Subject: phosphorus source for our MBE chambers

Hello,

We build molecular beam epitaxy chambers and need a water-cooled effusion cell for them. It heats gallium phosphide lumps and sends phosphorus vapour at the wafer. Gallium must have no straight path from the charge to the wafer. We need 60 cells a year, at no more than 8,000 euros each.

The cell bolts to a CF63 port: flange 114 mm across, eight 8.4 mm holes on a 92.2 mm circle. The port tube has a 63 mm bore and slopes upward at 40 to 60 degrees. The flange may be turned to any bolt position. The furnace mouth must lie at least 290 mm inside the flange face, and nothing may reach past 400 mm, where a shutter swings. One person fits the cell by hand, so keep it under 3.5 kg.

It must take 45 cm³ of charge, work at 600 to 700 °C within 0.5 °C, and reach 1,000 °C empty for cleaning. The chamber runs at 1e-10 mbar and is baked at 250 °C with the water drained. In use the cell's side wall must stay below 60 °C.

Each station has a floating 40 V, 8 A DC supply with a 16S-4S plug, a type C thermocouple controller with a 14S-9S plug, and 30 l/h of water at 20 °C and up to 4 bar, on plain 6.35 mm tube. The water may return 10 °C warmer. We also want to add another CF16 feedthrough later without changing the main flange.

Recharging must not disturb the heater, and the heater must come out without opening the water circuit.

I understand that you have CNC turning and milling, sheet and tube work, welding and vacuum furnaces, and the usual outside suppliers of castings, forgings, mouldings, springs, plating, technical ceramics, refractory metals and vacuum fittings.

Regards,
Head of Source Engineering

**Design reasoning**

## What the port and the station settle

The 63 mm bore governs everything in vacuum. I hold the cell to 60.3 mm, which leaves 1.3 mm a side.

- **Heat:** allow 200 W for cleaning at 1,000 °C and 90 W at work. Both are estimates to be tested.
- **Water:** 30 l/h is 0.0083 kg/s, so 200 / (0.0083 × 4,186) = 5.7 °C rise.
- **Pressure:** 4 bar of water against vacuum is 5 bar across the jacket walls.
- **Weight:** jacket, heater, water and charge come to about 1.5 kg by estimate, or 15 N hung from the flange at worst, if the cell is held level.

## Main choices

| Question | Chosen | Alternative and why it loses |
|---|---|---|
| Keeping the side wall cool | Water jacket round radiation shields | Shields alone: 90 W through 0.040 m² at an emissivity of 0.2 gives a wall near 390 °C |
| Building the jacket | Two stock tubes welded to two end rings | Tube coiled and brazed on one wall: a long braze in vacuum, and more labour against the price |
| Carrying the jacket | Two water tubes and one strut as legs | Separate columns and flexible water lines: more parts in the same 60 mm circle, and more joints in vacuum |
| Heating | Wire hairpins along the crucible | A helix: 28 turns at 6 A over 114 mm leave about 1.8 mT on the axis. Neighbouring hairpin runs carry opposite currents |
| Stopping gallium | Baffle and spouted cap | Open crucible: the wafer sees the charge |

## Spending 60 mm from the outside in

The shell is 60.3 mm outside and the liner 50.8 mm, both with 0.9 mm walls. They leave a 3.9 mm water gap. Shell hoop stress is 0.5 × 29.7 / 0.9 = 17 MPa. The liner is pressed from outside; even as an endless tube it buckles only at 2 × 193,000 / 0.91 × (0.9 / 50.8)³ = 2.4 MPa, against 0.5 MPa.

Inside the liner's 49 mm bore stand a tantalum can, two loose foils, the heater and a crucible 30 mm across. The crucible is 120 mm deep and holds about 64 cm³ to the lip. Filled upright to 15 mm below the lip, it takes 55 cm³. In a port at 40° the charge may lie level, which lifts it 13.8 × tan 50° = 16 mm at the lower wall. Upright, 45 cm³ stands 32 mm below the lip, so it still stays about 15 mm down. A loaded cell must be carried mouth up, as lumps that slide to the baffle may stay there at 40°.

The jacket starts 114 mm from the flange, which leaves room for terminals and slack leads. The furnace mouth comes at 329 mm and the spout's tip at 354 mm.

## Legs that carry water

Three 4 mm legs share 15 N, or 5 N each. With both ends held over 114 mm, a water tube (I = 10.3 mm⁴) sags 5 × 114³ / (12 × 193,000 × 10.3) = 0.3 mm, well inside the port clearance. The strut is split, and a sleeve joins its halves last, so it fits the jacket's position as held by the jig.

Each water tube passes unbroken through the flange, and its weld to the outer pipe lies in a recess open to air. Every water joint in vacuum is welded. Water returns through a riser that opens 2.5 mm short of the front ring, so it carries air away from the mouth's end.

## A heater that can grow

The filament is 0.7 mm tantalum wire in 24 runs, about 2.98 m long. Cold resistance is 1.35e-7 × 2.98 / 3.85e-7 = 1.05 ohm. At cleaning heat I expect 33 V and 6.1 A.

Seven boron nitride rings guide the runs through 1 mm holes. Each run grows about 1 mm hot, and its bends stand free of the end rings. Tie rods stop 2 mm short of the crown and the foils 1 mm short, because they run hotter than the can.

The nearest earthed spacer is 1.2 mm from the filament. The 2 mm lead pins are clamped on alumina bushes, so a pull on a lead stops at the base plate.

## Reading the crucible

A thermocouple fixed in place would lose contact as the can and crucible grow. A spring in the base plate's hub presses the junction on the crucible's floor: 0.23 N/mm × 5 mm = 1.1 N, with 2 mm of further travel.

## Closing the line to the wafer

The baffle has six 4 mm holes, 12.4 mm off the axis. Holes at 11 mm would hide a charge kept 15 mm down only while the parts sit centred. Baffle and cap can each slip 0.7 mm before they touch the tabs; slipped to opposite sides, they would open a line from the spout that reaches about 18 mm down. The holes therefore stand further out by the whole slip: 11 + 2 × 0.7 = 12.4 mm.

At the worst slip a hole's inner edge is 12.4 - 2 - 0.7 = 9.7 mm off the axis, and the steepest line past the spout's throat leans out 0.42 mm for each mm of depth. Even if the crucible slips too, which puts its wall at 14.7 mm, the line ends (14.7 - 9.7) / 0.42 - 0.8 = 11 mm below the lip. This may cost some flux, as the holes reach the crucible's wall. Gallium sticks to the cooler cap and baffle, and phosphorus passes on.

A wire laced through eight tabs holds cap, baffle and crucible. Cutting it frees all three for recharging.

## Materials and processes at 60 a year

This volume doesn't pay for dies. Stock tube, laser-cut blanks and repeated parts serve the price: one ring design is used seven times, one bottom shield three times, and one spacer thirty times.

| Pieces | Material | Process and what it asks |
|---|---|---|
| Main flange | 316L | Turned and milled; weld lips 1 mm thick. Our lathe can't undercut a face, so the knife edge is milled and its root has a 0.4 mm radius |
| Ports, jacket rings, sleeve, base plate, gland | 316L | Turned, then drilled; registers for welds, vents for blind holes |
| Shell, liner, riser, legs | 316L | Cut from tube |
| Water pipes | 316L | Bent at three diameters |
| Terminal guard | 316L | Laser cut and folded |
| Can, foils, bottom shields, crown | Tantalum | Laser cut, then rolled or folded where needed; foil 0.125 mm |
| Filament, tie wire, hoops, rods, lead pins | Tantalum | Wire, bent or threaded |
| Spacers, wire ferrules | Tantalum | Cut from tube |
| Crucible, cap, baffle, heater rings | PBN | Vapour deposited; even 0.8 mm wall |
| Guides, bushes, sleeves | Alumina | Pressed or extruded and fired; loose fits |
| Power barrels | Beryllium copper, gold plated | Turned, cross-tapped |
| Sensor barrels | 316L | Turned, cross-tapped |
| Probe spring | 304 | Coiled |

The feedthroughs are bought leak-tested, which avoids our own ceramic brazing. The power unit carries 13 A against the supply's 8 A. The two receptacles differ in size, so the plugs can't be swapped. Thermocouple, unions, relief valve and its tee, blank flange, gasket, screws, washers and nuts are also bought.

## Order of assembly

1. Weld feedthroughs to ports and water tubes to pipes. Weld these, the spare port and the post to the flange, and the guard to its port.
2. Weld the jacket with its strut half, set it on the legs in a jig, weld it, and weld the strut sleeve last. Leak test.
3. Build the heater on the base plate: lead pins, rods, shields, spacers and rings, then filament, foils, can and thermocouple.
4. Slide the heater into the jacket and fit three screws from behind.
5. Connect the leads, blank the spare port and fit the unions.
6. Outgas, load the crucible, fit baffle and cap, and lace the wire.

## Check against the brief

| Target | Verdict |
|---|---|
| CF63 flange, 63 mm bore | Met: 114 mm flange with eight 8.4 mm holes on 92.2 mm, and 60.3 mm at the widest in vacuum |
| Mouth beyond 290 mm, nothing past 400 mm | Met: 329 and 354 mm |
| 45 cm³ of charge | Met: it stays about 15 mm below the lip, even lying level in a port at 40° |
| No straight path for gallium | Met: at the worst slip the line ends about 11 mm below the lip, and 45 cm³ lying level in a port at 40° stays about 15 mm down |
| Under 3.5 kg | Met: 2.8 kg |
| 600 to 700 °C, and 1,000 °C for cleaning | To be tested |
| Steady within 0.5 °C | To be tested |
| 40 V, 8 A supply | To be tested; 33 V and 6.1 A expected |
| Side wall below 60 °C | To be tested |
| Water return within 10 °C | Met: 5.7 °C at 200 W, and 9.2 °C even at the supply's full 320 W |
| 4 bar, 1e-10 mbar, 250 °C bake | To be tested for leaks and outgassing |
| Station plugs and water tube | To be tested: check the receptacles against the supplier's drawing; unions suit 6.35 mm tube |
| Later CF16 feedthrough | Met: spare port, blanked |
| Recharge without disturbing the heater | Met: with the tie wire cut, the 30 mm crucible lifts out through the crown's 33 mm bore |
| Heater out with the water closed | Met for the cell's own welded circuit: three base screws and the terminals. Open for the station's tubes: the buyer has to say whether the cell can leave its port with the unions closed |
| 8,000 euros | Not costed; stock tube, bought feedthroughs and repeated parts serve it. It has to be costed before release, flow switch and relief valve included |

I accept these weak spots, except the two that hang on the water's quality, which stay open:

- The cell won't enter a port much under its 63 mm bore.
- The flange must be turned so that the riser lies near the top, or air stays in the jacket.
- The narrowest water passage is 2.5 mm, so the water must be clean. The buyer has to say how it is filtered.
- Water can stand in the 0.15 mm gaps at the jacket's registers, where chloride could eat through to the vacuum. We need the water's chloride content before release.
- Each recharge uses a new tie wire.

Shut-in water could boil and burst the jacket. A relief valve for water and steam, set at 6 bar, therefore comes in the box with each cell, on a tee for 6.35 mm tube. It is fitted at the return union once the cell is in its port, on the cell's side of any shut-off valve, and its outlet is led to a drain. It comes off for each bake, as 250 °C could spoil its seal, and the drained pipes stay open until it is back. At 6 bar the jacket walls carry 7 bar against vacuum, or 0.7 MPa, and the liner buckles only at 2.4 MPa.

One more I don't accept: the cell has no flow switch, so the heater stays on when the water stops. That need is missed. Before release the return needs a flow switch that cuts the heater's supply. The buyer has to say how the station's supply can be cut, and the flow at which the switch trips has to be worked out. Switch and relief valve both add to the price.

The model that follows has neither the flow switch nor the boxed relief valve.

design.py (build123d, millimetres) builds the pieces and their assembly, and ends with product, the parts list, where each made piece names the folder of its shop programs. Its other words: bodies: what moves as one, the first standing still; joins: how the copies of a body hold; flexible: thin and springy; order: each copy with the way it comes from, and how far; stands: false if it is held, hung or bolted down; mounted: what a wall, door or bench holds; part_of: the larger machine; in_place: wound, tied or threaded where it sits; yearly: how many are made in a year; spec: the ratings, loads, sizes and flows of such a product; harnesses: wires and cables with their ends, holds and runs, cut to length. Part 1 of 2:

FILE: design.py
"""Water-cooled MBE effusion cell with a gallium trap cap, on a CF63 flange."""
from math import cos, radians, sin, tan

from build123d import *


# Each piece has its z along the cell, toward the mouth. Names that end in _AT are distances from the
# flange's face; angles run anticlockwise from the right, as seen from the mouth.

# ConFlat faces: recess wall and knife tip
CF63, CF16 = (82.5, 77.2), (21.4, 18.3)
CF_TIP, CF_FLOOR, CF_FLANK, CF_STEEP = 0.65, 1.2, 20, 30
CF_ROOT_R = 0.4  # left by the ball mill, as the lathe has no tool that undercuts a face

# Mounting flange, CF63
FLANGE_D, FLANGE_T, EDGE = 114, 17.5, 0.5
BOLT_CIRCLE, BOLT_HOLE, BOLTS = 92.2, 8.4, 8
LEAK_W, LEAK_DEEP, LEAK_ANGLE = 2, 0.8, 45
LIP, MOAT_W, MOAT_DEEP = 1, 2, 1  # weld lips round ports and water tubes

# Layout, symmetric about the line through the power port and the strut
POWER_ANGLE, PORT_SPREAD, WATER_SPREAD = 105, 126, 73
SENSOR_ANGLE, SPARE_ANGLE = POWER_ANGLE + PORT_SPREAD, POWER_ANGLE - PORT_SPREAD
PORT_ANGLES = (POWER_ANGLE, SENSOR_ANGLE, SPARE_ANGLE)
WATER_ANGLES = (POWER_ANGLE - WATER_SPREAD, POWER_ANGLE + WATER_SPREAD)
STRUT_ANGLE = POWER_ANGLE + 180
PORT_R, LEG_R, STRUT_R = 19, 27.3, 27
PLAY, BREAK = 0.05, 0.3

# Ports, pin guides and terminals
PORT_D, PORT_AT = 16, 13
PORT_BACK_D, PORT_BORE, WELD_BORE, WELD_L = 19.05, 13.2, 17, 5  # the air end matches the feedthrough's weld neck
PORT_NECK = PORT_AT + FLANGE_T
SEAT_D, GUIDE_D, GUIDE_T, GUIDE_SUNK = 14.4, 14.1, 3, 2
PIN_D, PIN_R, PIN_HOLE = 1.6, 4.2, 1.9
POWER_ROW, SENSOR_ROW, INNER_HOLE_R = 47, SENSOR_ANGLE + 90, 1.4
POWER_HOLES, SENSOR_HOLES = (6, 0), (8, 2)  # outer and inner holes of the pin guides
GUIDE_TOP_AT = PORT_AT - GUIDE_SUNK + GUIDE_T
GUIDE_PLAY = 0.5  # in a bake the port grows 0.2 more than the pins
BARREL_BORE, BARREL_SCREW, BARREL_SCREW_L, STRAND_D = 1.7, 1.6, 4, 0.8
POWER_BARREL, SENSOR_BARREL = (5, 14, 8), (5, 8, 4)  # diameter, length, distance between the screws
PIN_SLEEVE_D, PIN_SLEEVE_L = 3, 6
FERRULE_BORE, FERRULE_L = 0.4, 5  # brings a thermocouple wire of 0.3 up to the pin's size
POWER_BARREL_AT = GUIDE_TOP_AT + GUIDE_PLAY
SENSOR_BARREL_AT = POWER_BARREL_AT + PIN_SLEEVE_L
FERRULE_AT = SENSOR_BARREL_AT + SENSOR_BARREL[1] / 2

# Weld-on feedthroughs with MIL-DTL-5015 receptacles, for plugs MS3106 16S-4S (power, 13 A) and 14S-9S (thermocouple).
# Each is sold leak-tested as one unit; its Kovar sleeve and pin caps are left out
POWER_SOCKET, SENSOR_SOCKET = (25.4, 20.6), (22.225, 17.4)  # thread (1-20 and 7/8-20 UNEF) and bore
SOCKET_END_AT, SOCKET_THREAD_L = -81, 9.5
SOCKET_L, SOCKET_BODY_L, SOCKET_WALL, SOCKET_DEEP, SEAL_T = 33, 15, 1.5, 11, 8
KEY_W, KEY_H, PIN_SUNK = 1.6, 1.3, 3.5  # the key meets the plug before the pins do
PORT_L, PIN_END_AT = PORT_AT - SOCKET_END_AT - SOCKET_L, SOCKET_END_AT + PIN_SUNK
POWER_PIN_L, SENSOR_PIN_L = POWER_BARREL_AT + POWER_BARREL[1] / 2 - PIN_END_AT, FERRULE_AT - PIN_END_AT

# Spare port for a further feedthrough, blanked on the air side
SPARE_BORE = 14.5
MINI_D, MINI_T, MINI_CIRCLE, MINI_BOLTS, MINI_SCREW, MINI_HOLE = 34, 7.5, 27, 6, 4, 4.4  # CF16
MINI_COLLAR_D, MINI_COLLAR_L, MINI_SCREW_L = 20, 2, 14
GASKET_D, GASKET_BORE, GASKET_T, BITE = 21.25, 16, 2, 0.25  # CF16 copper gasket, bitten by both knife edges
SPARE_L = PORT_NECK + MINI_COLLAR_L + MINI_T
MINI_AT = PORT_AT - SPARE_L
GASKET_SUNK = CF_TIP + BITE
BLANK_AT = MINI_AT + 2 * GASKET_SUNK - GASKET_T

# Guard that shades the thermocouple's terminals
GUARD_AT, GUARD_FOOT_AT, GUARD_FOOT, GUARD_T, GUARD_BEND = 44, 2, 8, 1.21, 1.3
GUARD_W, GUARD_IN, GUARD_LEG, GUARD_OUT = 28, 8.5, 14, 28
NOTCH_W, NOTCH_DEEP = 5, 7

# Legs: two water tubes and a strut, whose vented sleeve takes up its length
LEG_D, LEG_HOLE = 4, 4.1
LEG_WALL, STRUT_WALL, LEG_SOCKET, POST_SOCKET, STRUT_GAP = 0.7, 1.5, 1.5, 5, 4
SLEEVE_D, SLEEVE_L, SLEEVE_AT, SLEEVE_VENT, SLEEVE_RIM_D, SLEEVE_RIM_L = 5.6, 35, 25, 2, 6.3, 3
LEG_BORE, STRUT_BORE = LEG_D - 2 * LEG_WALL, LEG_D - 2 * STRUT_WALL
STRUT_AT = SLEEVE_AT + (SLEEVE_L + STRUT_GAP) / 2
POST_L = POST_SOCKET + STRUT_AT - STRUT_GAP

# Water pipes. Each is welded to its tube before both go through the flange, so only air lies behind the vacuum weld
PIPE_D, PIPE_BEND, PIPE_END = 6.35, 9, 52
PIPE_FACINGS = (70, 185)  # the bends put each union midway between two bolts
PIPE_WALL, PIPE_HOLE, PIPE_SOCKET, PIPE_STRAIGHT, PIPE_BEND_R = 1.2, 6.4, 6, 19, 19
PIPE_LAP, BEAD_D, BEAD_L = 3, 5.6, 1.5  # the tube's seat in the pipe, and the flange's room for that weld
PIPE_AT = PIPE_SOCKET - FLANGE_T

# Compression union for 1/4 inch tube: body, nuts and ferrules as one piece
UNION_L, UNION_NUT, UNION_NUT_L, UNION_HEX, UNION_HEX_L = 45, 14.3, 12.7, 12.7, 5
UNION_NECK, UNION_BORE, UNION_SOCKET = 10.5, 4.8, 15.2

# Water jacket, from tubes of 2 3/8 and 2 inches. Nothing in vacuum is wider; the chamber's port needs a bore of 63
JACKET_D, JACKET_AT, JACKET_L, JACKET_CHAMFER = 60.325, 114, 213, 1
LINER_D, JACKET_WALL, TUBE_PLAY = 50.8, 0.9, 0.3
JACKET_BORE, LINER_BORE = JACKET_D - 2 * JACKET_WALL, LINER_D - 2 * JACKET_WALL
RIM, SPIGOT, LINER_SPIGOT = 2.5, 2.5, 2  # the rim keeps the shell's weld clear of the legs' sockets
COLLAR = 2  # lifts the liner's flush butt weld clear of the water holes and the riser
REAR_T, LINER_AT = RIM + SPIGOT + COLLAR + LINER_SPIGOT, JACKET_AT + RIM + SPIGOT + COLLAR
SHELL_L, LINER_L = JACKET_L - 2 * RIM, JACKET_AT + JACKET_L - LINER_AT
WATER_TUBE_L, STRUT_L = [JACKET_AT + LEG_SOCKET - z for z in (PIPE_AT - PIPE_LAP, STRUT_AT)]
REAR_BORE, WINDOW_D, WATER_HOLE = 22, 8.5, 2.5
RISER_D, RISER_WALL, RISER_L = 3, 0.25, 202  # the water leaves from the mouth's end and takes the air along
RISER_R, RISER_HOLE, RISER_SOCKET = 27.15, 3.1, 1.5
RISER_AT = JACKET_AT + RIM + SPIGOT - RISER_SOCKET

# Side shields: a can that carries the crown and is screwed to the base plate, and two loose foils inside it
CROWN_AT = JACKET_AT + JACKET_L + 1  # clear of the jacket, which grows 0.5 more in a bake
CAN_T, FOIL, SHIELD_BORES = 0.2, 0.125, (46.2, 45.2, 44.2)  # the thinnest foil that the rolls keep round
SHIELD_WALLS, SHIELD_PLAYS = (CAN_T, FOIL, FOIL), (0.1, TUBE_PLAY, TUBE_PLAY)
FOIL_PLAY, STACK_PLAY = 1, 2  # hot, the foils grow up to 0.7 more than the can, and rods and spacers up to 1.1
HOOP_D, HOOP_AT = 0.25, 315  # a wire round each foil keeps the next layer off, in place of dimples
CAN_SCREW, CAN_SCREW_L, CAN_SCREW_HOLE, CAN_SCREW_H, CAN_THREAD = 2, 4, 2.4, 3, 5

# Base plate: a rim, and a step for each side shield
BASE_D, STEP_TOPS, STEP_LEAD = 47.4, (2, 8, 10, 12), (0.2, 0.8)  # the lead-in's width and length
PUMP_HOLE, PUMP_R, VENT_D = 4, 8.5, 1.6
BASE_SCREW, BASE_SCREW_L, BASE_SCREW_HOLE, BASE_SCREW_R, BASE_THREAD = 3, 16, 3.4, 15, 7
BASE_SCREW_ANGLES = (50, 160, 255)  # aside from the legs, for the key
WASHERS, WASHER_T = {2: (5, 2.2), 3: (7, 3.2)}, 0.5  # DIN 137 wave washers keep screws and nuts tight
BASE_STEPS = [bore - play for bore, play in zip(SHIELD_BORES, SHIELD_PLAYS)]
BASE_AT, BASE_T = JACKET_AT + REAR_T, STEP_TOPS[-1]
SHIELDS_AT, STACK_AT = [BASE_AT + top for top in STEP_TOPS[:-1]], BASE_AT + BASE_T

# Heater: 24 runs of tantalum wire, 1.05 ohm cold, in PBN rings between tantalum spacers
WIRE_D, WIRE_HOLE, WIRE_R, RUNS, WIRE_FREE, TAIL = 0.7, 1, 17, 24, 1.5, 10
RING_D, RING_BORE, RINGS, DISCS, PBN = 43.4, 31, 7, 3, 0.8
ROD_D, ROD_HOLE, ROD_R, ROD_THREAD = 2, 2.2, 19.8, 5
SPACER_D, SPACER_L, DISC_HOLE = 2.8, 18, 3.8
FIRST_RUN = POWER_ANGLE + 180 / RUNS
ROD_ANGLES = [STRUT_ANGLE + a for a in (-120, 0, 120)]
CAN_SCREW_ANGLES = [a + 30 for a in ROD_ANGLES]
LAYERS = [FOIL] * DISCS + [PBN] * RINGS
LAYERS_AT = [STACK_AT + SPACER_L * (i + 1) + sum(LAYERS[:i]) for i in range(len(LAYERS))]
HEATER_AT = LAYERS_AT[DISCS]
HEATER_L = LAYERS_AT[-1] + PBN - HEATER_AT
TOP_SPACER_L, ROD_L = [CROWN_AT - STACK_PLAY - z for z in (HEATER_AT + HEATER_L, STACK_AT - ROD_THREAD)]

# Heater terminals: threaded pins, each clamped to the base plate by two nuts on two ceramic bushes
LEAD_D, LEAD_THREAD, LEAD_LAP, LEAD_BORE, LEAD_SLEEVE_D, LEAD_SLEEVE_L = 2, 26, 6, 2.2, 3.4, 58
BUSH_D, BUSH_L, BUSH_HOLE, BUSH_RIM_D, BUSH_RIM = 4, 5.5, 4.2, 6, 1.5
NUT_FLATS, NUT_T = 4, 1.6  # ISO 4032 M2
LEAD_L = HEATER_AT - TAIL + LEAD_LAP - JACKET_AT
LEAD_X, LEAD_Y = WIRE_R * cos(radians(180 / RUNS)), WIRE_R * sin(radians(180 / RUNS)) + (WIRE_D + LEAD_D) / 2
LEADS = [tuple(Vector(LEAD_X, y).rotate(Axis.Z, POWER_ANGLE))[:2] for y in (-LEAD_Y, LEAD_Y)]

# Mouth: crown with tabs, crucible, baffle and cap
CROWN_D, SHEET, SHEET_BEND = 56, 0.61, 0.7
CROWN_BORE = 33
TABS, TAB_ANGLE, TAB_R, TAB_W, TAB_H = 8, 9, 29.2, 4.5, 5
LIP_D, LIP_AT = 57, CROWN_AT + SHEET
CRUCIBLE_D, CRUCIBLE_L, CRUCIBLE_TAPER, CRUCIBLE_FOOT_R, LIP_R = 30, 120, 1, 6, 1.5  # 64 cm3
BAFFLE_HOLES, BAFFLE_HOLE, BAFFLE_R = 6, 4, 12.4  # far enough out to hide the charge when baffle and cap slip apart
DOME_D, DOME_H, DOME_R, SPOUT_D = 37, 10, 2.5, 10
SPOUT_L = 14

# Tie wire: it dips over the brim's edge into each tab and bears on the top of the holes, so its pull draws the cap down
TIE_D, TIE_HOLE, TIE_PITCH, TIE_BEND = 0.3, 0.7, 1.6, 0.35
TIE_DIP, TWIST_L = 20, 3
TIE_H, TIE_KNEE = SHEET + 3 * PBN + TIE_D / 2, (LIP_D + TIE_D) / 2
TIE_HOLE_H = TIE_H - (TAB_R - TIE_KNEE) * tan(radians(TIE_DIP)) - (TIE_HOLE - TIE_D) / 2

# Thermocouple: a spring in the base plate's hub presses its bare junction on the crucible's floor with 1.1 N
PROBE_D, PROBE_HOLE, PROBE_AT, JUNCTION_D, JUNCTION_L = 3, 3.3, 103, 0.8, 3
STOP_D, STOP_L, PROBE_TRAVEL = 5.5, 2, 2  # the probe's collar, and how far it goes on when the crucible is out
SPRING_D, SPRING_WIRE, SPRING_COILS, SPRING_FREE_L, SPRING_L = 5, 0.4, 10, 15, 10
GLAND_D, GLAND_L, GLAND_HOLE, HUB_D, HUB_L = 6, 6, 6.1, 12, 18
SET_SCREW, SET_SCREW_L = 3, 4  # holds the gland; a key reaches it behind the jacket
HUB_AT, POCKET_L = BASE_AT - HUB_L, GLAND_L + SPRING_L + STOP_L + PROBE_TRAVEL
STOP_AT, PROBE_L = HUB_AT + GLAND_L + SPRING_L, LIP_AT - CRUCIBLE_L - PROBE_AT

# Heater leads: bowed apart, with slack for the cell's growth
LEAD_IN, BOW_R, BOW_AT, LEAD_FREE_L = 1.5, 6, (44, 95), 85

# Thermocouple wires: forward from the barrels, across to a knee, along the cell and in to the probe
KNEES, KNEE_AT, CROSS_AT, SENSOR_FREE_L = ((-1, -5.5), (13, 11.5)), 34, 97, (87, 121)

SCREW_HEADS = {1.6: (3, 1.6, 1.5), 2: (4, 0.5, 1.3), 3: (5.5, 3, 2.5), 4: (7, 4, 3)}  # across, high and key; M2 is ultra-low
UP = (Align.CENTER, Align.CENTER, Align.MIN)
DOWN = (Align.CENTER, Align.CENTER, Align.MAX)


def polar(r, *angles):
    return [(r * cos(radians(a)), r * sin(radians(a))) for a in angles]


def circle(r, count, start=0):
    return polar(r, *[start + 360 * i / count for i in range(count)])


def knife_edge(wall, tip):
    """A ConFlat recess under z = 0 as (r, z), from its floor out to the face."""
    root = CF_TIP + (wall - tip) / 2 * tan(radians(CF_FLANK))
    floor = tip / 2 - (CF_FLOOR - CF_TIP) * tan(radians(CF_STEEP))
    return [(floor, -CF_FLOOR), (tip / 2, -CF_TIP), (wall / 2, -root), (wall / 2, 0)]


def make_tube(d, bore, length):
    with BuildPart() as tube:
        Cylinder(d / 2, length, align=UP)
        if bore:
            Hole(bore / 2)
    return tube.part


def make_conflat(d, thickness, face):
    with BuildPart() as disc:
        Cylinder(d / 2, thickness, align=DOWN)
        chamfer(disc.edges().filter_by(GeomType.CIRCLE), EDGE)
        with BuildSketch(Plane.XZ) as recess:
            with BuildLine():
                Polyline((0, 0), (0, -CF_FLOOR), *knife_edge(*face), close=True)
            make_face()
            fillet(recess.vertices().sort_by(Axis.Y)[0], CF_ROOT_R)
        revolve(mode=Mode.SUBTRACT)
    return disc.part


def make_flange():
    with BuildPart() as flange:
        add(make_conflat(FLANGE_D, FLANGE_T, CF63))
        with PolarLocations(BOLT_CIRCLE / 2, BOLTS, 180 / BOLTS):
            Hole(BOLT_HOLE / 2)
        with BuildSketch():
            Rectangle(FLANGE_D, LEAK_W, rotation=LEAK_ANGLE)
            Circle(CF63[0] / 2, mode=Mode.SUBTRACT)
        extrude(amount=-LEAK_DEEP, mode=Mode.SUBTRACT)
        for d, places in ((PORT_D, polar(PORT_R, *PORT_ANGLES)), (LEG_D, polar(LEG_R, *WATER_ANGLES))):
            with BuildSketch(Plane.XY.offset(-CF_FLOOR)):
                with Locations(places):
                    Circle(d / 2 + LIP + MOAT_W)
                    Circle(d / 2 + LIP, mode=Mode.SUBTRACT)
            extrude(amount=-MOAT_DEEP, mode=Mode.SUBTRACT)
        with Locations(polar(PORT_R, *PORT_ANGLES)):
            Hole(PORT_D / 2)
        with Locations(Pos(Z=-FLANGE_T)), Locations(polar(LEG_R, *WATER_ANGLES)), Locations(Rot(X=180)):
            CounterBoreHole(LEG_HOLE / 2, PIPE_HOLE / 2, PIPE_SOCKET)
            Hole(BEAD_D / 2, PIPE_SOCKET + BEAD_L)
        with Locations(polar(STRUT_R, STRUT_ANGLE)):
            Hole(LEG_HOLE / 2, POST_SOCKET)
    return flange.part


def make_feedthrough_port():
    with BuildPart() as port:
        Cylinder((PORT_D - PLAY) / 2, PORT_NECK, align=DOWN)
        chamfer(port.edges().sort_by(Axis.Z)[-1], BREAK)
        with Locations(Pos(Z=-PORT_NECK)):
            Cylinder(PORT_BACK_D / 2, PORT_L - PORT_NECK, align=DOWN)
        CounterBoreHole(PORT_BORE / 2, SEAT_D / 2, GUIDE_SUNK)
        with Locations(Pos(Z=-PORT_L)):
            Hole(WELD_BORE / 2, WELD_L)
    return port.part


def make_socket(thread, bore):
    with BuildPart() as socket:
        Cylinder(thread / 2, SOCKET_THREAD_L, align=UP)
        chamfer(socket.edges().filter_by(GeomType.CIRCLE), EDGE)
        Cylinder(bore / 2 + SOCKET_WALL, SOCKET_BODY_L, align=UP)
        Cylinder(PORT_BACK_D / 2, SOCKET_L, align=UP)
        Hole(WELD_BORE / 2)
        with BuildSketch():
            Circle(bore / 2)
            with Locations((0, bore / 2)):
                Rectangle(KEY_W, 2 * KEY_H, mode=Mode.SUBTRACT)
        extrude(amount=SOCKET_DEEP, mode=Mode.SUBTRACT)
    return socket.part


def make_seal():
    with BuildPart() as seal:
        Cylinder(WELD_BORE / 2, SEAL_T, align=UP)
        with PolarLocations(PIN_R, 2):
            Hole(PIN_D / 2)
    return seal.part


def make_power_pin():
    return make_tube(PIN_D, 0, POWER_PIN_L)


def make_sensor_pin():
    return make_tube(PIN_D, 0, SENSOR_PIN_L)


def make_pin_sleeve():
    return make_tube(PIN_SLEEVE_D, PIN_HOLE, PIN_SLEEVE_L)


def make_wire_ferrule():
    return make_tube(PIN_D, FERRULE_BORE, FERRULE_L)


def make_pin_guide(holes, inner_holes):
    with BuildPart() as guide:
        Cylinder(GUIDE_D / 2, GUIDE_T, align=DOWN)
        with PolarLocations(PIN_R, holes):
            Hole(PIN_HOLE / 2)
        if inner_holes:
            with PolarLocations(INNER_HOLE_R, inner_holes, 180 / holes):
                Hole(PIN_HOLE / 2)
    return guide.part


def make_barrel(d, length, pitch):
    with BuildPart() as barrel:
        Cylinder(d / 2, length, align=UP)
        chamfer(barrel.edges().filter_by(GeomType.CIRCLE), BREAK)
        Hole(BARREL_BORE / 2)
        with BuildSketch(Plane.YZ):
            with Locations((0, length / 2)), GridLocations(0, pitch, 1, 2):
                Circle(BARREL_SCREW / 2)
        extrude(amount=d, mode=Mode.SUBTRACT)
    return barrel.part


def make_spare_port():
    with BuildPart() as port:
        add(make_conflat(MINI_D, MINI_T, CF16))
        with Locations(Pos(Z=-MINI_T)):
            Cylinder(MINI_COLLAR_D / 2, MINI_COLLAR_L, align=DOWN)
            Cylinder((PORT_D - PLAY) / 2, SPARE_L - MINI_T, align=DOWN)
        chamfer(port.edges().sort_by(Axis.Z)[0], BREAK)
        Hole(SPARE_BORE / 2)
        with PolarLocations(MINI_CIRCLE / 2, MINI_BOLTS):
            Hole(MINI_SCREW / 2)
    return port.part


def make_blank_flange():
    with BuildPart() as blank:
        add(make_conflat(MINI_D, MINI_T, CF16))
        with PolarLocations(MINI_CIRCLE / 2, MINI_BOLTS):
            Hole(MINI_HOLE / 2)
    return blank.part


def make_gasket():
    knife = make_conflat(MINI_D, MINI_T, CF16)
    with BuildPart() as gasket:
        add(make_tube(GASKET_D, GASKET_BORE, GASKET_T))
        with Locations(Pos(Z=GASKET_SUNK), Pos(Z=GASKET_T - GASKET_SUNK) * Rot(X=180)):
            add(knife, mode=Mode.SUBTRACT)
    return gasket.part


def guard_line():
    """The middle of the guard's sheet, from foot to foot, as (y, z)."""
    foot, top = (PORT_D - PLAY + GUARD_T) / 2, GUARD_AT - GUARD_FOOT_AT
    side = [(foot, 0), (foot, GUARD_FOOT), (GUARD_W / 2, top)]
    with BuildLine() as line:
        FilletPolyline(*[(-y, z) for y, z in side], *side[::-1], radius=GUARD_BEND + GUARD_T / 2)
    return line.wire()


def guard_peak():
    """What the guard's top has beyond the width of its legs."""
    root, half = GUARD_IN + GUARD_LEG, GUARD_W / 2 - 2 * GUARD_BEND
    with BuildSketch() as peak:
        with BuildLine():
            ThreePointArc((root, -half), (GUARD_OUT, 0), (root, half))
            Line((root, half), (root, -half))
        make_face()
    return peak.sketch


def make_guard():
    top, middle, peak = GUARD_AT - GUARD_FOOT_AT, guard_line(), guard_peak()
    with BuildPart() as guard:
        with BuildSketch():
            with Locations((GUARD_IN + GUARD_LEG / 2, (middle @ 0).X)):
                Rectangle(GUARD_LEG, GUARD_T)
        sweep(path=Plane.YZ.offset(GUARD_IN) * middle)
        extrude(Pos(Z=top) * peak, GUARD_T / 2, both=True)
        with Locations((GUARD_OUT, 0, top)):
            Box(2 * NOTCH_DEEP, NOTCH_W, 2 * GUARD_T, mode=Mode.SUBTRACT)
    return guard.part


def make_water_tube():
    return make_tube(LEG_D, LEG_BORE, WATER_TUBE_L)


def make_post():
    return make_tube(LEG_D, STRUT_BORE, POST_L)


def make_strut():
    return make_tube(LEG_D, STRUT_BORE, STRUT_L)


def make_strut_sleeve():
    with BuildPart() as sleeve:
        Cylinder(SLEEVE_D / 2, SLEEVE_L, align=UP)
        with Locations(Pos(Z=SLEEVE_L)):
            Cylinder(SLEEVE_RIM_D / 2, SLEEVE_RIM_L, align=DOWN)
        chamfer(sleeve.edges().sort_by(Axis.Z)[-1], BREAK)
        Hole(LEG_HOLE / 2)
        with Locations(Pos(Z=SLEEVE_L / 2) * Rot(Y=90)):
            Cylinder(SLEEVE_VENT / 2, SLEEVE_D, align=UP, mode=Mode.SUBTRACT)
    return sleeve.part


def make_bent(path, d, wall=0):
    with BuildPart() as bent:
        with BuildSketch(Plane(path @ 0, z_dir=path % 0)):
            Circle(d / 2)
            if wall:
                Circle(d / 2 - wall, mode=Mode.SUBTRACT)
        sweep(path=path)
    return bent.part


def pipe_path():
    with BuildLine() as path:
        straight = Line((0, 0), (0, -PIPE_STRAIGHT))
        bend = JernArc(straight @ 1, straight % 1, PIPE_BEND_R, PIPE_BEND)
        Line(bend @ 1, bend @ 1 + (bend % 1) * PIPE_END)
    return Plane.XZ * path.wire()


def make_water_pipe():
    bent = make_bent(pipe_path(), PIPE_D, PIPE_WALL)
    with BuildPart() as pipe:
        add(bent)
        Hole(LEG_HOLE / 2, PIPE_LAP)
    return pipe.part


def make_union():
    with BuildPart() as union:
        Cylinder(UNION_NECK / 2, UNION_L)
        nut = (UNION_L - UNION_NUT_L) / 2
        for z, flats, length in ((-nut, UNION_NUT, UNION_NUT_L), (0, UNION_HEX, UNION_HEX_L), (nut, UNION_NUT, UNION_NUT_L)):
            with BuildPart(Plane.XY.offset(z)) as hexagon:
                Cylinder(flats / 2 / cos(radians(30)) + PLAY, length)
                chamfer(hexagon.edges().filter_by(GeomType.CIRCLE), flats / 10)
                with BuildSketch(Plane.XY.offset(z)):
                    RegularPolygon(flats / 2, 6, major_radius=False)
                extrude(amount=length, both=True, mode=Mode.INTERSECT)
        Hole(UNION_BORE / 2)
        with Locations(Pos(Z=-UNION_L / 2), Pos(Z=UNION_L / 2)):
            Hole(PIPE_D / 2, UNION_SOCKET)
    return union.part


def make_jacket_shell():
    return make_tube(JACKET_D, JACKET_BORE, SHELL_L)


def make_jacket_liner():
    return make_tube(LINER_D, LINER_BORE, LINER_L)


def make_riser():
    return make_tube(RISER_D, RISER_D - 2 * RISER_WALL, RISER_L)


def make_rear_ring():
    with BuildPart() as ring:
        Cylinder(JACKET_D / 2, RIM, align=UP)
        chamfer(ring.edges().sort_by(Axis.Z)[0], BREAK)
        Cylinder((JACKET_BORE - TUBE_PLAY) / 2, RIM + SPIGOT, align=UP)
        Cylinder(LINER_D / 2, RIM + SPIGOT + COLLAR, align=UP)
        Cylinder((LINER_BORE - TUBE_PLAY) / 2, REAR_T, align=UP)
        chamfer(ring.edges().sort_by(Axis.Z)[-1], BREAK)
        Hole(REAR_BORE / 2)
        with Locations(LEADS):
            Hole(WINDOW_D / 2)
        with Locations(polar(BASE_SCREW_R, *BASE_SCREW_ANGLES)):
            Hole(BASE_SCREW_HOLE / 2)
        with Locations(polar(LEG_R, *WATER_ANGLES) + polar(STRUT_R, STRUT_ANGLE)):
            Hole(LEG_HOLE / 2, LEG_SOCKET)
        with Locations(polar(LEG_R, *WATER_ANGLES) + polar(ROD_R, *ROD_ANGLES)):
            Hole(WATER_HOLE / 2)  # water ways, and vents behind the tie rods
        with Locations(Pos(Z=RIM + SPIGOT)), Locations(polar(RISER_R, WATER_ANGLES[0])):
            Hole(RISER_HOLE / 2, RISER_SOCKET)
    return ring.part


def make_front_ring():
    with BuildPart() as ring:
        Cylinder(JACKET_D / 2, RIM, align=DOWN)
        chamfer(ring.edges().sort_by(Axis.Z)[-1], JACKET_CHAMFER)
        Cylinder((JACKET_BORE - TUBE_PLAY) / 2, RIM + SPIGOT, align=DOWN)
        Hole((LINER_D + TUBE_PLAY) / 2)
    return ring.part


def base_steps():
    """The steps for the side shields as (r, z), from the rim forward, each with its lead-in."""
    wide, long = STEP_LEAD
    return [corner for d, foot, top in zip(BASE_STEPS, STEP_TOPS, STEP_TOPS[1:])
            for corner in ((d / 2, foot), (d / 2, top - long), (d / 2 - wide, top))]


def make_base_plate():
    with BuildPart() as plate:
        with BuildSketch(Plane.XZ):
            Polygon((0, 0), (BASE_D / 2, 0), (BASE_D / 2, STEP_TOPS[0]), *base_steps(), (0, BASE_T), align=None)
        revolve()
        Cylinder(HUB_D / 2, HUB_L, align=DOWN)
        with Locations(Pos(Z=-HUB_L) * Rot(X=180)):
            CounterBoreHole(PROBE_HOLE / 2, GLAND_HOLE / 2, POCKET_L)
        with Locations(Pos(Z=GLAND_L / 2 - HUB_L) * Rot(Y=90)):
            Cylinder(SET_SCREW / 2, HUB_D, align=UP, mode=Mode.SUBTRACT)
        with Locations(Pos(Z=BASE_T)):
            with Locations(polar(ROD_R, *ROD_ANGLES)):
                CounterBoreHole(VENT_D / 2, ROD_D / 2, ROD_THREAD + 1)
            with Locations(polar(BASE_SCREW_R, *BASE_SCREW_ANGLES)):
                CounterBoreHole(BASE_SCREW / 2, BASE_SCREW_HOLE / 2, BASE_T - BASE_THREAD)
        with Locations(LEADS):
            Hole(BUSH_HOLE / 2)
        with Locations(polar(PUMP_R, *CAN_SCREW_ANGLES)):
            Hole(PUMP_HOLE / 2)
        with Locations([Rot(Z=a) * Pos(BASE_STEPS[0] / 2, 0, STEP_TOPS[0] + CAN_SCREW_H) * Rot(Y=90) for a in CAN_SCREW_ANGLES]):
            CounterBoreHole(VENT_D / 2, CAN_SCREW / 2, CAN_THREAD, BASE_STEPS[0] / 2 - PUMP_R)  # vented into the pumping holes
    return plate.part


def make_thermocouple():
    with BuildPart() as probe:
        Cylinder(PROBE_D / 2, PROBE_L - JUNCTION_L, align=UP)
        Cylinder(JUNCTION_D / 2, PROBE_L, align=UP)
        with Locations(Pos(Z=STOP_AT - PROBE_AT)):
            Cylinder(STOP_D / 2, STOP_L, align=UP)
    return probe.part


def make_probe_spring():
    return make_tube(SPRING_D, SPRING_D - 2 * SPRING_WIRE, SPRING_L)


def make_probe_gland():
    return make_tube(GLAND_D, PROBE_HOLE, GLAND_L)


def make_tie_rod():
    return make_tube(ROD_D, 0, ROD_L)


def make_spacer(length):
    return make_tube(SPACER_D, ROD_HOLE, length)


def shield_length(i):
    return CROWN_AT - SHIELDS_AT[i] - (FOIL_PLAY if i else 0)


def make_side_shield(i):
    return make_tube(SHIELD_BORES[i] + 2 * SHIELD_WALLS[i], SHIELD_BORES[i], shield_length(i))


def make_outer_shield():
    with BuildPart() as can:
        add(make_side_shield(0))
        with Locations([Pos(Z=CAN_SCREW_H) * Rot(Z=a) * Rot(Y=90) for a in CAN_SCREW_ANGLES]):
            Cylinder(CAN_SCREW_HOLE / 2, BASE_D, align=UP, mode=Mode.SUBTRACT)
    return can.part


def hoop_radius(i):
    return (SHIELD_BORES[i] + HOOP_D) / 2 + FOIL


def make_hoop(i):
    with BuildPart() as hoop:
        Torus(hoop_radius(i), HOOP_D / 2)
    return hoop.part


def make_bottom_shield():
    with BuildPart() as disc:
        Cylinder(RING_D / 2, FOIL, align=UP)
        with Locations((0, 0), *LEADS, *polar(-PUMP_R, *CAN_SCREW_ANGLES)):
            Hole(DISC_HOLE / 2)  # probe, leads, and pumping holes out of line with the base plate's
        with Locations(polar(ROD_R, *ROD_ANGLES)):
            Hole(ROD_HOLE / 2)
    return disc.part


def make_heater_ring():
    with BuildPart() as ring:
        Cylinder(RING_D / 2, PBN, align=UP)
        Hole(RING_BORE / 2)
        with PolarLocations(WIRE_R, RUNS, FIRST_RUN):
            Hole(WIRE_HOLE / 2)
        with Locations(polar(ROD_R, *ROD_ANGLES)):
            Hole(ROD_HOLE / 2)
    return ring.part


def filament_path():
    runs = [Vector(p) for p in circle(WIRE_R, RUNS, FIRST_RUN)]
    turns = [-TAIL] + [-WIRE_FREE if i % 2 else HEATER_L + WIRE_FREE for i in range(RUNS - 1)] + [-TAIL]
    with BuildLine() as path:
        for i, foot in enumerate(runs):
            run = Line(foot + (0, 0, turns[i]), foot + (0, 0, turns[i + 1]))
            if i < RUNS - 1:
                TangentArc(run @ 1, runs[i + 1] + (0, 0, turns[i + 1]), tangent=run % 1)
    return path.wire()


def make_filament():
    return make_bent(filament_path(), WIRE_D)


def make_lead_sleeve():
    return make_tube(LEAD_SLEEVE_D, LEAD_BORE, LEAD_SLEEVE_L)


def make_lead_pin():
    return make_tube(LEAD_D, 0, LEAD_L)


def make_lead_bush():
    with BuildPart() as bush:
        Cylinder(BUSH_RIM_D / 2, BUSH_RIM, align=UP)
        Cylinder(BUSH_D / 2, BUSH_L, align=DOWN)
        Hole(LEAD_BORE / 2)
    return bush.part


def crown_ring():
    with BuildSketch() as ring:
        Circle(CROWN_D / 2)
        Circle(CROWN_BORE / 2, mode=Mode.SUBTRACT)
    return ring.sketch


def make_crown():
    root, out = CROWN_D / 2 - 1, TAB_R + SHEET
    with BuildPart() as tab:
        with BuildSketch(Plane.XZ):
            with BuildLine():
                inside = FilletPolyline((root, SHEET), (TAB_R, SHEET), (TAB_R, TAB_H), radius=SHEET_BEND)
                outside = FilletPolyline((root, 0), (out, 0), (out, TAB_H), radius=SHEET_BEND + SHEET)
                Line(inside @ 0, outside @ 0)
                Line(inside @ 1, outside @ 1)
            make_face()
        extrude(amount=TAB_W / 2, both=True)
        with Locations(Plane.YZ.offset(out)), Locations((0, TIE_HOLE_H)), GridLocations(TIE_PITCH, 0, 2, 1):
            Hole(TIE_HOLE / 2)
    with BuildPart() as crown:
        extrude(crown_ring(), SHEET)
        with PolarLocations(0, TABS, TAB_ANGLE):
            add(tab.part)
    return crown.part


def tie_path():
    """Across the cap's brim from tab to tab; at each, down and out by one hole and back by the other."""
    back, half = TAB_R + SHEET + TIE_D / 2, TIE_PITCH / 2
    low = (TIE_KNEE - back) * tan(radians(TIE_DIP))
    loop = [(TIE_KNEE, -half, 0), (back, -half, low), (back, half, low), (TIE_KNEE, half, 0)]
    lacing = [Vector(corner).rotate(Axis.Z, 360 * (i + 0.5) / TABS) for i in range(TABS) for corner in loop]
    # Both ends rise in the middle of a span and are twisted together; the twist is drawn straight
    first, last = [Vector(lacing[0].X + side * (TIE_D / 2 + PLAY), 0) for side in (1, -1)]
    with BuildLine() as path:
        FilletPolyline(first + (0, 0, TWIST_L), first, *lacing, last, last + (0, 0, TWIST_L), radius=TIE_BEND)
    return path.wire()


def make_tie_wire():
    return make_bent(tie_path(), TIE_D)


def make_deposit(*corners):
    """An even PBN wall, from the (r, z, corner radius) of its middle."""
    with BuildLine(Plane.XZ) as middle:
        Polyline([c[:2] for c in corners])
    line = middle.wire()
    for r, z, radius in corners[1:-1]:
        line = line.fillet_2d(radius, [line.vertices().sort_by_distance((r, 0, z))[0]])
    with BuildPart() as shell:
        with BuildSketch(Plane.XZ):
            trace(Plane.XZ.to_local_coords(line), PBN)
        revolve()
    return shell.part


def make_crucible():
    half = PBN / 2
    mouth = CRUCIBLE_D / 2 - half
    foot = mouth - CRUCIBLE_L * tan(radians(CRUCIBLE_TAPER))
    return make_deposit((0, half - CRUCIBLE_L), (foot, half - CRUCIBLE_L, CRUCIBLE_FOOT_R),
                        (mouth, half, LIP_R + half), (LIP_D / 2, half))


def make_baffle():
    with BuildPart() as baffle:
        Cylinder(LIP_D / 2, PBN, align=UP)
        with PolarLocations(BAFFLE_R, BAFFLE_HOLES):
            Hole(BAFFLE_HOLE / 2)
    return baffle.part


def make_cap():
    half = PBN / 2
    dome, spout, top = DOME_D / 2 - half, SPOUT_D / 2 - half, DOME_H - half
    return make_deposit((LIP_D / 2, half), (dome, half, LIP_R), (dome, top, DOME_R),
                        (spout, top, DOME_R), (spout, DOME_H + SPOUT_L))


def make_screw(d, length):
    head, high, key = SCREW_HEADS[d]
    with BuildPart() as screw:
        Cylinder(d / 2, length, align=DOWN)
        Cylinder(head / 2, high, align=UP)
        with BuildSketch(Plane.XY.offset(high)):
            RegularPolygon(key / 2, 6, major_radius=False)
        extrude(amount=-d / 2, mode=Mode.SUBTRACT)
    return screw.part


def make_lead_nut():
    with BuildPart() as nut:
        with BuildSketch():
            RegularPolygon(NUT_FLATS / 2, 6, major_radius=False)
        extrude(amount=NUT_T)
        Hole(LEAD_D / 2)
    return nut.part


def make_set_screw():
    with BuildPart() as screw:
        Cylinder(SET_SCREW / 2, SET_SCREW_L, align=DOWN)
        with BuildSketch():
            RegularPolygon(SET_SCREW / 4, 6, major_radius=False)
        extrude(amount=-SET_SCREW_L / 3, mode=Mode.SUBTRACT)
    return screw.part


def at(z, r=0, angle=0, facing=None):
    """A place in the cell; its x points outward, or toward the angle that it is facing."""
    turn = 0 if facing is None else facing - angle
    return Pos(Z=FLANGE_D / 2) * Rot(X=90) * Rot(Z=angle) * Pos(r, 0, z) * Rot(Z=turn)


def power(z):
    return at(z, PORT_R, POWER_ANGLE, POWER_ROW)


def sensor(z):
    return at(z, PORT_R, SENSOR_ANGLE, SENSOR_ROW)


def spare(z):
    return at(z, PORT_R, SPARE_ANGLE)


def around(place, r=PIN_R, count=2):
    return [place * Rot(Z=360 * i / count) * Pos(X=r) for i in range(count)]


def sensor_pins(z):
    """Places on the two sensor pins, with x toward the guard's open side."""
    return [at(z, PORT_R, SENSOR_ANGLE) * Pos(Y=y) for y in (PIN_R, -PIN_R)]


def leads(z):
    return [at(z) * Pos(place) for place in LEADS]


def barrel_screws(places, barrel, lead_top):
    """In each barrel one screw bears on the pin, and one on the lead, whose top lies so far from the axis."""
    _, length, pitch = barrel
    tips = ((PIN_D / 2, (length - pitch) / 2), (lead_top, (length + pitch) / 2))
    return [place * Pos(x + BARREL_SCREW_L, 0, z) * Rot(Y=90) for place in places for x, z in tips]

TERMINALS = (barrel_screws(around(power(POWER_BARREL_AT)), POWER_BARREL, 2 * STRAND_D - BARREL_BORE / 2)
             + barrel_screws(sensor_pins(SENSOR_BARREL_AT), SENSOR_BARREL, PIN_D / 2))
CAN_SCREWS = [at(SHIELDS_AT[0] + CAN_SCREW_H, SHIELD_BORES[0] / 2 + CAN_T, a) * Rot(Y=90) for a in CAN_SCREW_ANGLES]
PIPES = [at(PIPE_AT, LEG_R, a, facing) for a, facing in zip(WATER_ANGLES, PIPE_FACINGS)]
UNIONS = [pipe * Pos(pipe_path() @ 1) * Rot(Y=180 - PIPE_BEND) * Pos(Z=UNION_L / 2 - UNION_SOCKET) for pipe in PIPES]

if __name__ == "__main__":
    flip = Rot(X=180)
    spacer, ring, bush, nut = make_spacer(SPACER_L), make_heater_ring(), make_lead_bush(), make_lead_nut()
    washer, lead_washer = [make_tube(*WASHERS[d], WASHER_T) for d in (BASE_SCREW, LEAD_D)]
    terminal_screw, can_screw = make_screw(BARREL_SCREW, BARREL_SCREW_L), make_screw(CAN_SCREW, CAN_SCREW_L)
    base_screw, blank_screw = make_screw(BASE_SCREW, BASE_SCREW_L), make_screw(MINI_SCREW, MINI_SCREW_L)
    assembly = Compound(children=[
        at(0) * make_flange(),  # Flange-1
        *[side(PORT_AT) * make_feedthrough_port() for side in (power, sensor)],  # Feedthrough port
        power(SOCKET_END_AT) * make_socket(*POWER_SOCKET),  # Power socket-1
        sensor(SOCKET_END_AT) * make_socket(*SENSOR_SOCKET),  # Sensor socket-1
        power(SOCKET_END_AT + SOCKET_DEEP) * make_seal(),  # Power insulator-1
        sensor(SOCKET_END_AT + SOCKET_DEEP) * make_seal(),  # Sensor insulator-1
        *[p * make_power_pin() for p in around(power(PIN_END_AT))],  # Power pin
        *[p * make_sensor_pin() for p in sensor_pins(PIN_END_AT)],  # Sensor pin
        power(GUIDE_TOP_AT) * make_pin_guide(*POWER_HOLES),  # Power guide-1
        sensor(GUIDE_TOP_AT) * make_pin_guide(*SENSOR_HOLES),  # Sensor guide-1
        *[p * make_pin_sleeve() for p in sensor_pins(GUIDE_TOP_AT)],  # Pin sleeve
        *[p * make_barrel(*POWER_BARREL) for p in around(power(POWER_BARREL_AT))],  # Power barrel
        *[p * make_barrel(*SENSOR_BARREL) for p in sensor_pins(SENSOR_BARREL_AT)],  # Sensor barrel
        *[p * make_wire_ferrule() for p in sensor_pins(FERRULE_AT)],  # Wire ferrule
        *[p * terminal_screw for p in TERMINALS],  # Terminal screw
        at(GUARD_FOOT_AT, 0, SENSOR_ANGLE) * make_guard(),  # Guard-1
        spare(MINI_AT) * flip * make_spare_port(),  # Spare port-1
        spare(BLANK_AT - GASKET_SUNK) * make_gasket(),  # Gasket-1
        spare(BLANK_AT) * make_blank_flange(),  # Blank flange-1
        *[p * flip * blank_screw for p in around(spare(BLANK_AT - MINI_T), MINI_CIRCLE / 2, MINI_BOLTS)],  # Blank screw
        *[p * Pos(Z=-PIPE_LAP) * make_water_tube() for p in PIPES],  # Water tube
        *[p * make_water_pipe() for p in PIPES],  # Water pipe
        *[p * make_union() for p in UNIONS],  # Union
        at(-POST_SOCKET, STRUT_R, STRUT_ANGLE) * make_post(),  # Post-1
        at(SLEEVE_AT, STRUT_R, STRUT_ANGLE, SPARE_ANGLE) * make_strut_sleeve(),  # Strut sleeve-1
        at(STRUT_AT, STRUT_R, STRUT_ANGLE) * make_strut(),  # Strut-1
        at(JACKET_AT) * make_rear_ring(),  # Rear ring-1
        at(LINER_AT) * make_jacket_liner(),  # Jacket liner-1
        at(RISER_AT, RISER_R, WATER_ANGLES[0]) * make_riser(),  # Riser-1
        at(JACKET_AT + RIM) * make_jacket_shell(),  # Jacket shell-1
        at(JACKET_AT + JACKET_L) * make_front_ring(),  # Front ring-1
        at(BASE_AT) * make_base_plate(),  # Base plate-1
        *[at(JACKET_AT - WASHER_T, BASE_SCREW_R, a) * washer for a in BASE_SCREW_ANGLES],  # Wave washer
        *[at(JACKET_AT - WASHER_T, BASE_SCREW_R, a) * flip * base_screw for a in BASE_SCREW_ANGLES],  # Base screw
        *[at(STACK_AT - ROD_THREAD, ROD_R, a) * make_tie_rod() for a in ROD_ANGLES],  # Tie rod
        *[at(z - SPACER_L, ROD_R, a) * spacer for z in LAYERS_AT for a in ROD_ANGLES],  # Spacer
        *[at(HEATER_AT + HEATER_L, ROD_R, a) * make_spacer(TOP_SPACER_L) for a in ROD_ANGLES],  # Top spacer
        *[at(z) * make_bottom_shield() for z in LAYERS_AT[:DISCS]],  # Bottom shield
        *[at(z) * ring for z in LAYERS_AT[DISCS:]],  # Heater ring
        at(HEATER_AT) * make_filament(),  # Filament-1
        *[p * make_lead_pin() for p in leads(JACKET_AT)],  # Lead pin
        *[p * bush for p in leads(STACK_AT) + [rear * flip for rear in leads(BASE_AT)]],  # Lead bush
        *[p * lead_washer for p in leads(BASE_AT - BUSH_RIM - WASHER_T)],  # Lead washer
        *[p * nut for p in leads(STACK_AT + BUSH_RIM) + leads(BASE_AT - BUSH_RIM - WASHER_T - NUT_T)],  # Lead nut
        *[p * make_lead_sleeve() for p in leads(STACK_AT + BUSH_RIM + NUT_T)],  # Lead sleeve
        at(PROBE_AT) * make_thermocouple(),  # Thermocouple-1
        at(HUB_AT + GLAND_L) * make_probe_spring(),  # Probe spring-1
        at(HUB_AT) * make_probe_gland(),  # Probe gland-1
        at(HUB_AT + GLAND_L / 2, GLAND_D / 2 + SET_SCREW_L) * Rot(Y=90) * make_set_screw(),  # Set screw-1
        at(SHIELDS_AT[0]) * make_outer_shield(),  # Outer shield-1
        at(SHIELDS_AT[1]) * make_side_shield(1),  # Middle shield-1
        at(SHIELDS_AT[2]) * make_side_shield(2),  # Inner shield-1
        at(HOOP_AT) * make_hoop(1),  # Middle hoop-1
        at(HOOP_AT) * make_hoop(2),  # Inner hoop-1
        *[p * can_screw for p in CAN_SCREWS],  # Shield screw
        at(CROWN_AT) * make_crown(),  # Crown-1
        at(LIP_AT) * make_crucible(),  # Crucible-1
        at(LIP_AT + PBN) * make_baffle(),  # Baffle-1
        at(LIP_AT + 2 * PBN) * make_cap(),  # Cap-1
        at(CROWN_AT + TIE_H, 0, TAB_ANGLE + 180 - 180 / TABS) * make_tie_wire(),  # Tie wire-1
    ])


def copies(name, last, first=1):
    return [f"{name}-{i}" for i in range(first, last + 1)]


def way(place, x=0, z=0):
    return (place * Pos(x, 0, z)).position - place.position


def put(names, side, travel):
    return {"put": names, "from": side, "travel": travel}


STEEL, TANTALUM, MOLY, ALUMINA, NITRIDE = "stainless steel 316L", "tantalum", "molybdenum", "ceramic Al2O3", "ceramic PBN"
MADE = [
    (STEEL, "polished stainless steel",
     ["Flange", "Feedthrough port", "Spare port", "Guard", "Water tube", "Water pipe",
      "Post", "Strut", "Strut sleeve", "Rear ring", "Front ring", "Jacket shell"]),
    (STEEL, "stainless steel", ["Sensor barrel", "Jacket liner", "Riser", "Base plate", "Probe gland"]),
    (TANTALUM, "tantalum",
     ["Tie rod", "Spacer", "Top spacer", "Bottom shield", "Outer shield", "Middle shield", "Inner shield",
      "Middle hoop", "Inner hoop", "Lead pin", "Wire ferrule", "Crown"]),
    (ALUMINA, "white ceramic", ["Power guide", "Sensor guide", "Lead sleeve", "Lead bush"]),
    (ALUMINA, "#cdbf9f ceramic", ["Pin sleeve"]),
    (NITRIDE, "white ceramic", ["Heater ring", "Crucible", "Baffle", "Cap"]),
    ("beryllium copper", "gold", ["Power barrel"]),
    ("stainless steel 304", "stainless steel", ["Probe spring"]),
]
FEEDTHROUGHS = [  # kind, unit, and its pins' material and finish
    ("Power", "weld-on UHV power feedthrough, 2 pins 13 A, plated contacts, MIL-DTL-5015 16S-4P", MOLY, "molybdenum"),
    ("Sensor", "weld-on UHV type C feedthrough, pins of alloys 405 (+) and 426 (-), MIL-DTL-5015 14S-9P",
     "nickel alloy 200", "nickel"),
]
FRONT, BACK = [0, -1, 0], [0, 1, 0]
FOILS = ("Inner", "Middle")


def heater_lead(i, net):
    """Two bare tantalum wires, twisted, from a barrel to a lead pin."""
    barrel = around(power(POWER_BARREL_AT + POWER_BARREL[1] - LEAD_IN))[i]
    bow = [around(power(z), BOW_R)[i].position for z in BOW_AT]
    pin = leads(JACKET_AT)[i]
    strand = {"kind": "1x0.5 bare tantalum wire, grey", "d": STRAND_D, "from": "barrel", "to": "pin",
              "cores": [[net, "1", "1", "grey", 3.5]]}
    return {"name": f"Heater lead {i + 1}", "after": "Power barrel-2",
            "ends": {"barrel": {"on": f"Power barrel-{i + 1}", "by": "screw", "at": barrel.position, "out": FRONT},
                     "pin": {"on": f"Lead pin-{i + 1}", "by": "weld", "at": pin.position, "out": BACK}},
            "runs": [{"via": ["barrel", LEAD_FREE_L, *bow, "pin"], "cover": "twisted", "dressed": True}],
            "cables": [strand, strand]}


def sensor_lead(i, net):
    """One leg of the thermocouple, spot welded in its ferrule."""
    ferrule, first = [sensor_pins(z)[i] for z in (FERRULE_AT + FERRULE_L, KNEE_AT)]
    probe, last = [at(z, PROBE_D / 3, SENSOR_ANGLE + 180 * i) for z in (PROBE_AT, CROSS_AT)]
    bends = [p.position for p in (first, at(KNEE_AT) * Pos(KNEES[i]), at(CROSS_AT) * Pos(KNEES[i]), last)]
    return {"name": f"Thermocouple wire {i + 1}", "after": "Wire ferrule-2",
            "ends": {"ferrule": {"on": f"Wire ferrule-{i + 1}", "by": "weld", "at": ferrule.position, "out": FRONT},
                     "probe": {"on": "Thermocouple-1", "by": "lead", "at": probe.position, "out": BACK}},
            "runs": [{"via": ["ferrule", SENSOR_FREE_L[i], *bends, "probe"], "cover": "white ceramic sleeve", "dressed": True}],
            "wires": [[net, "ferrule.1", "probe.1", "AWG28 grey bare tungsten-rhenium", 0.001]]}


product = {
    "name": "MBE effusion cell",
    "yearly": 60,
    "part_of": "molecular beam epitaxy chamber",
    "stands": False,
    "mounted": ["Flange-1"],
    "pieces": {
        **{name: {"folder": name.lower().replace(" ", "_"), "material": material, "finish": finish}
           for material, finish, names in MADE for name in names},
        # Both wires are bent on a jig as they are threaded, to the lengths and bends of their programs
        "Filament": {"folder": "filament", "material": TANTALUM, "finish": "tantalum", "flexible": True},
        "Tie wire": {"folder": "tie_wire", "material": TANTALUM, "finish": "tantalum", "flexible": True},
        **{f"{kind} {part}": {"bought": unit, "material": material, "finish": finish} for kind, unit, *pins in FEEDTHROUGHS
           for part, material, finish in (("socket", STEEL, "dark grey steel"), ("insulator", ALUMINA, "white ceramic"), ("pin", *pins))},
        "Thermocouple": {"bought": "type C thermocouple, 0.3 wires in twin-bore alumina 3 mm, bare junction, stop collar",
                         "material": ALUMINA, "finish": "#cdbf9f ceramic", "grams": 3},
        "Blank flange": {"bought": "CF16 blank flange", "material": STEEL, "finish": "stainless steel", "grams": 45},
        "Union": {"bought": "compression union for 1/4 inch tube",
                  "material": "stainless steel 316", "finish": "stainless steel", "grams": 36},
        "Gasket": {"bought": "CF16 copper gasket", "material": "copper OFHC", "finish": "copper", "grams": 3},
        "Terminal screw": {"bought": f"ISO4762 M{BARREL_SCREW}x{BARREL_SCREW_L}", "finish": "stainless steel"},
        "Base screw": {"bought": f"ISO4762 M{BASE_SCREW}x{BASE_SCREW_L}", "finish": "stainless steel"},
        "Wave washer": {"bought": f"DIN137 M{BASE_SCREW}", "finish": "stainless steel"},
        "Lead nut": {"bought": f"ISO4032 M{LEAD_D}", "finish": "stainless steel"},
        "Lead washer": {"bought": f"DIN137 M{LEAD_D}", "finish": "stainless steel"},
        "Shield screw": {"bought": f"ultra-low-head socket screw M{CAN_SCREW}x{CAN_SCREW_L}", "material": "stainless steel 316",
                         "finish": "stainless steel",
                         "threads": [{"male": True, "d": CAN_SCREW, "pitch": 0.4, "from": [0, 0, 0], "to": [0, 0, -CAN_SCREW_L]}]},
        "Blank screw": {"bought": f"ISO4762 M{MINI_SCREW}x{MINI_SCREW_L}", "finish": "stainless steel"},
        "Set screw": {"bought": f"ISO4026 M{SET_SCREW}x{SET_SCREW_L}", "finish": "stainless steel"},
    },
    "bodies": {"cell": ["Flange-1"]},
    "joins": [
        # Brazed by the feedthroughs' maker, through thin Kovar sleeves and pin caps that match the alumina
        *[[f"{kind} insulator-1", piece, "braze"] for kind, *_ in FEEDTHROUGHS for piece in (f"{kind} socket-1", *copies(f"{kind} pin", 2))],
        # TIG welded; the thin water tubes, the liner and the riser by laser
        *[[f"{kind} socket-1", f"Feedthrough port-{i}", "weld"] for i, (kind, *_) in enumerate(FEEDTHROUGHS, 1)],
        *[[f"Water tube-{i}", f"Water pipe-{i}", "weld"] for i in (1, 2)],
        *[[piece, "Flange-1", "weld"] for piece in ("Spare port-1", "Post-1", *copies("Feedthrough port", 2), *copies("Water tube", 2))],
        *[[piece, "Rear ring-1", "weld"] for piece in ("Jacket liner-1", "Riser-1", "Jacket shell-1", "Strut-1", *copies("Water tube", 2))],
        *[[piece, "Front ring-1", "weld"] for piece in ("Jacket liner-1", "Jacket shell-1")],
        ["Guard-1", "Feedthrough port-2", "weld"],
        # Stitch welded before the ports go in; the gaps between the stitches vent the holes to air
        *[[piece, "Flange-1", "weld"] for piece in copies("Water pipe", 2)],
        # Welded last, while a jig holds the jacket square to the flange
        *[[piece, "Strut sleeve-1", "weld"] for piece in ("Post-1", "Strut-1")],
        # Laser welded under argon
        ["Outer shield-1", "Crown-1", "weld"],
        # Spot welded
        *[[piece, "Filament-1", "weld"] for piece in copies("Lead pin", 2)],
        *[[f"{layer} hoop-1", f"{layer} shield-1", "weld"] for layer in FOILS],
        # Each union's nut swages two ferrules onto the pipe, and can be undone
        *[[f"Union-{i}", f"Water pipe-{i}", "crimp"] for i in (1, 2)],
        # Laced last and twisted tight, so it takes up the thickness of lip, baffle and brim
        ["Tie wire-1", "Crown-1", "tie"],
    ],
    # All four leads are bare refractory wire, with no plastic and no copper
    "harnesses": [heater_lead(0, "HEAT+"), heater_lead(1, "HEAT-"), sensor_lead(0, "TC+"), sensor_lead(1, "TC-")],
    "order": [
        *[{"group": kind, "steps": [{"put": [f"{kind} socket-1", f"{kind} insulator-1", *copies(f"{kind} pin", 2)]},
                                    put([f"Feedthrough port-{i}"], FRONT, 80)]}
          for i, (kind, *_) in enumerate(FEEDTHROUGHS, 1)],
        *[{"group": f"Water line {i}", "steps": [{"put": [f"Water pipe-{i}"]}, put([f"Water tube-{i}"], FRONT, 10)]} for i in (1, 2)],
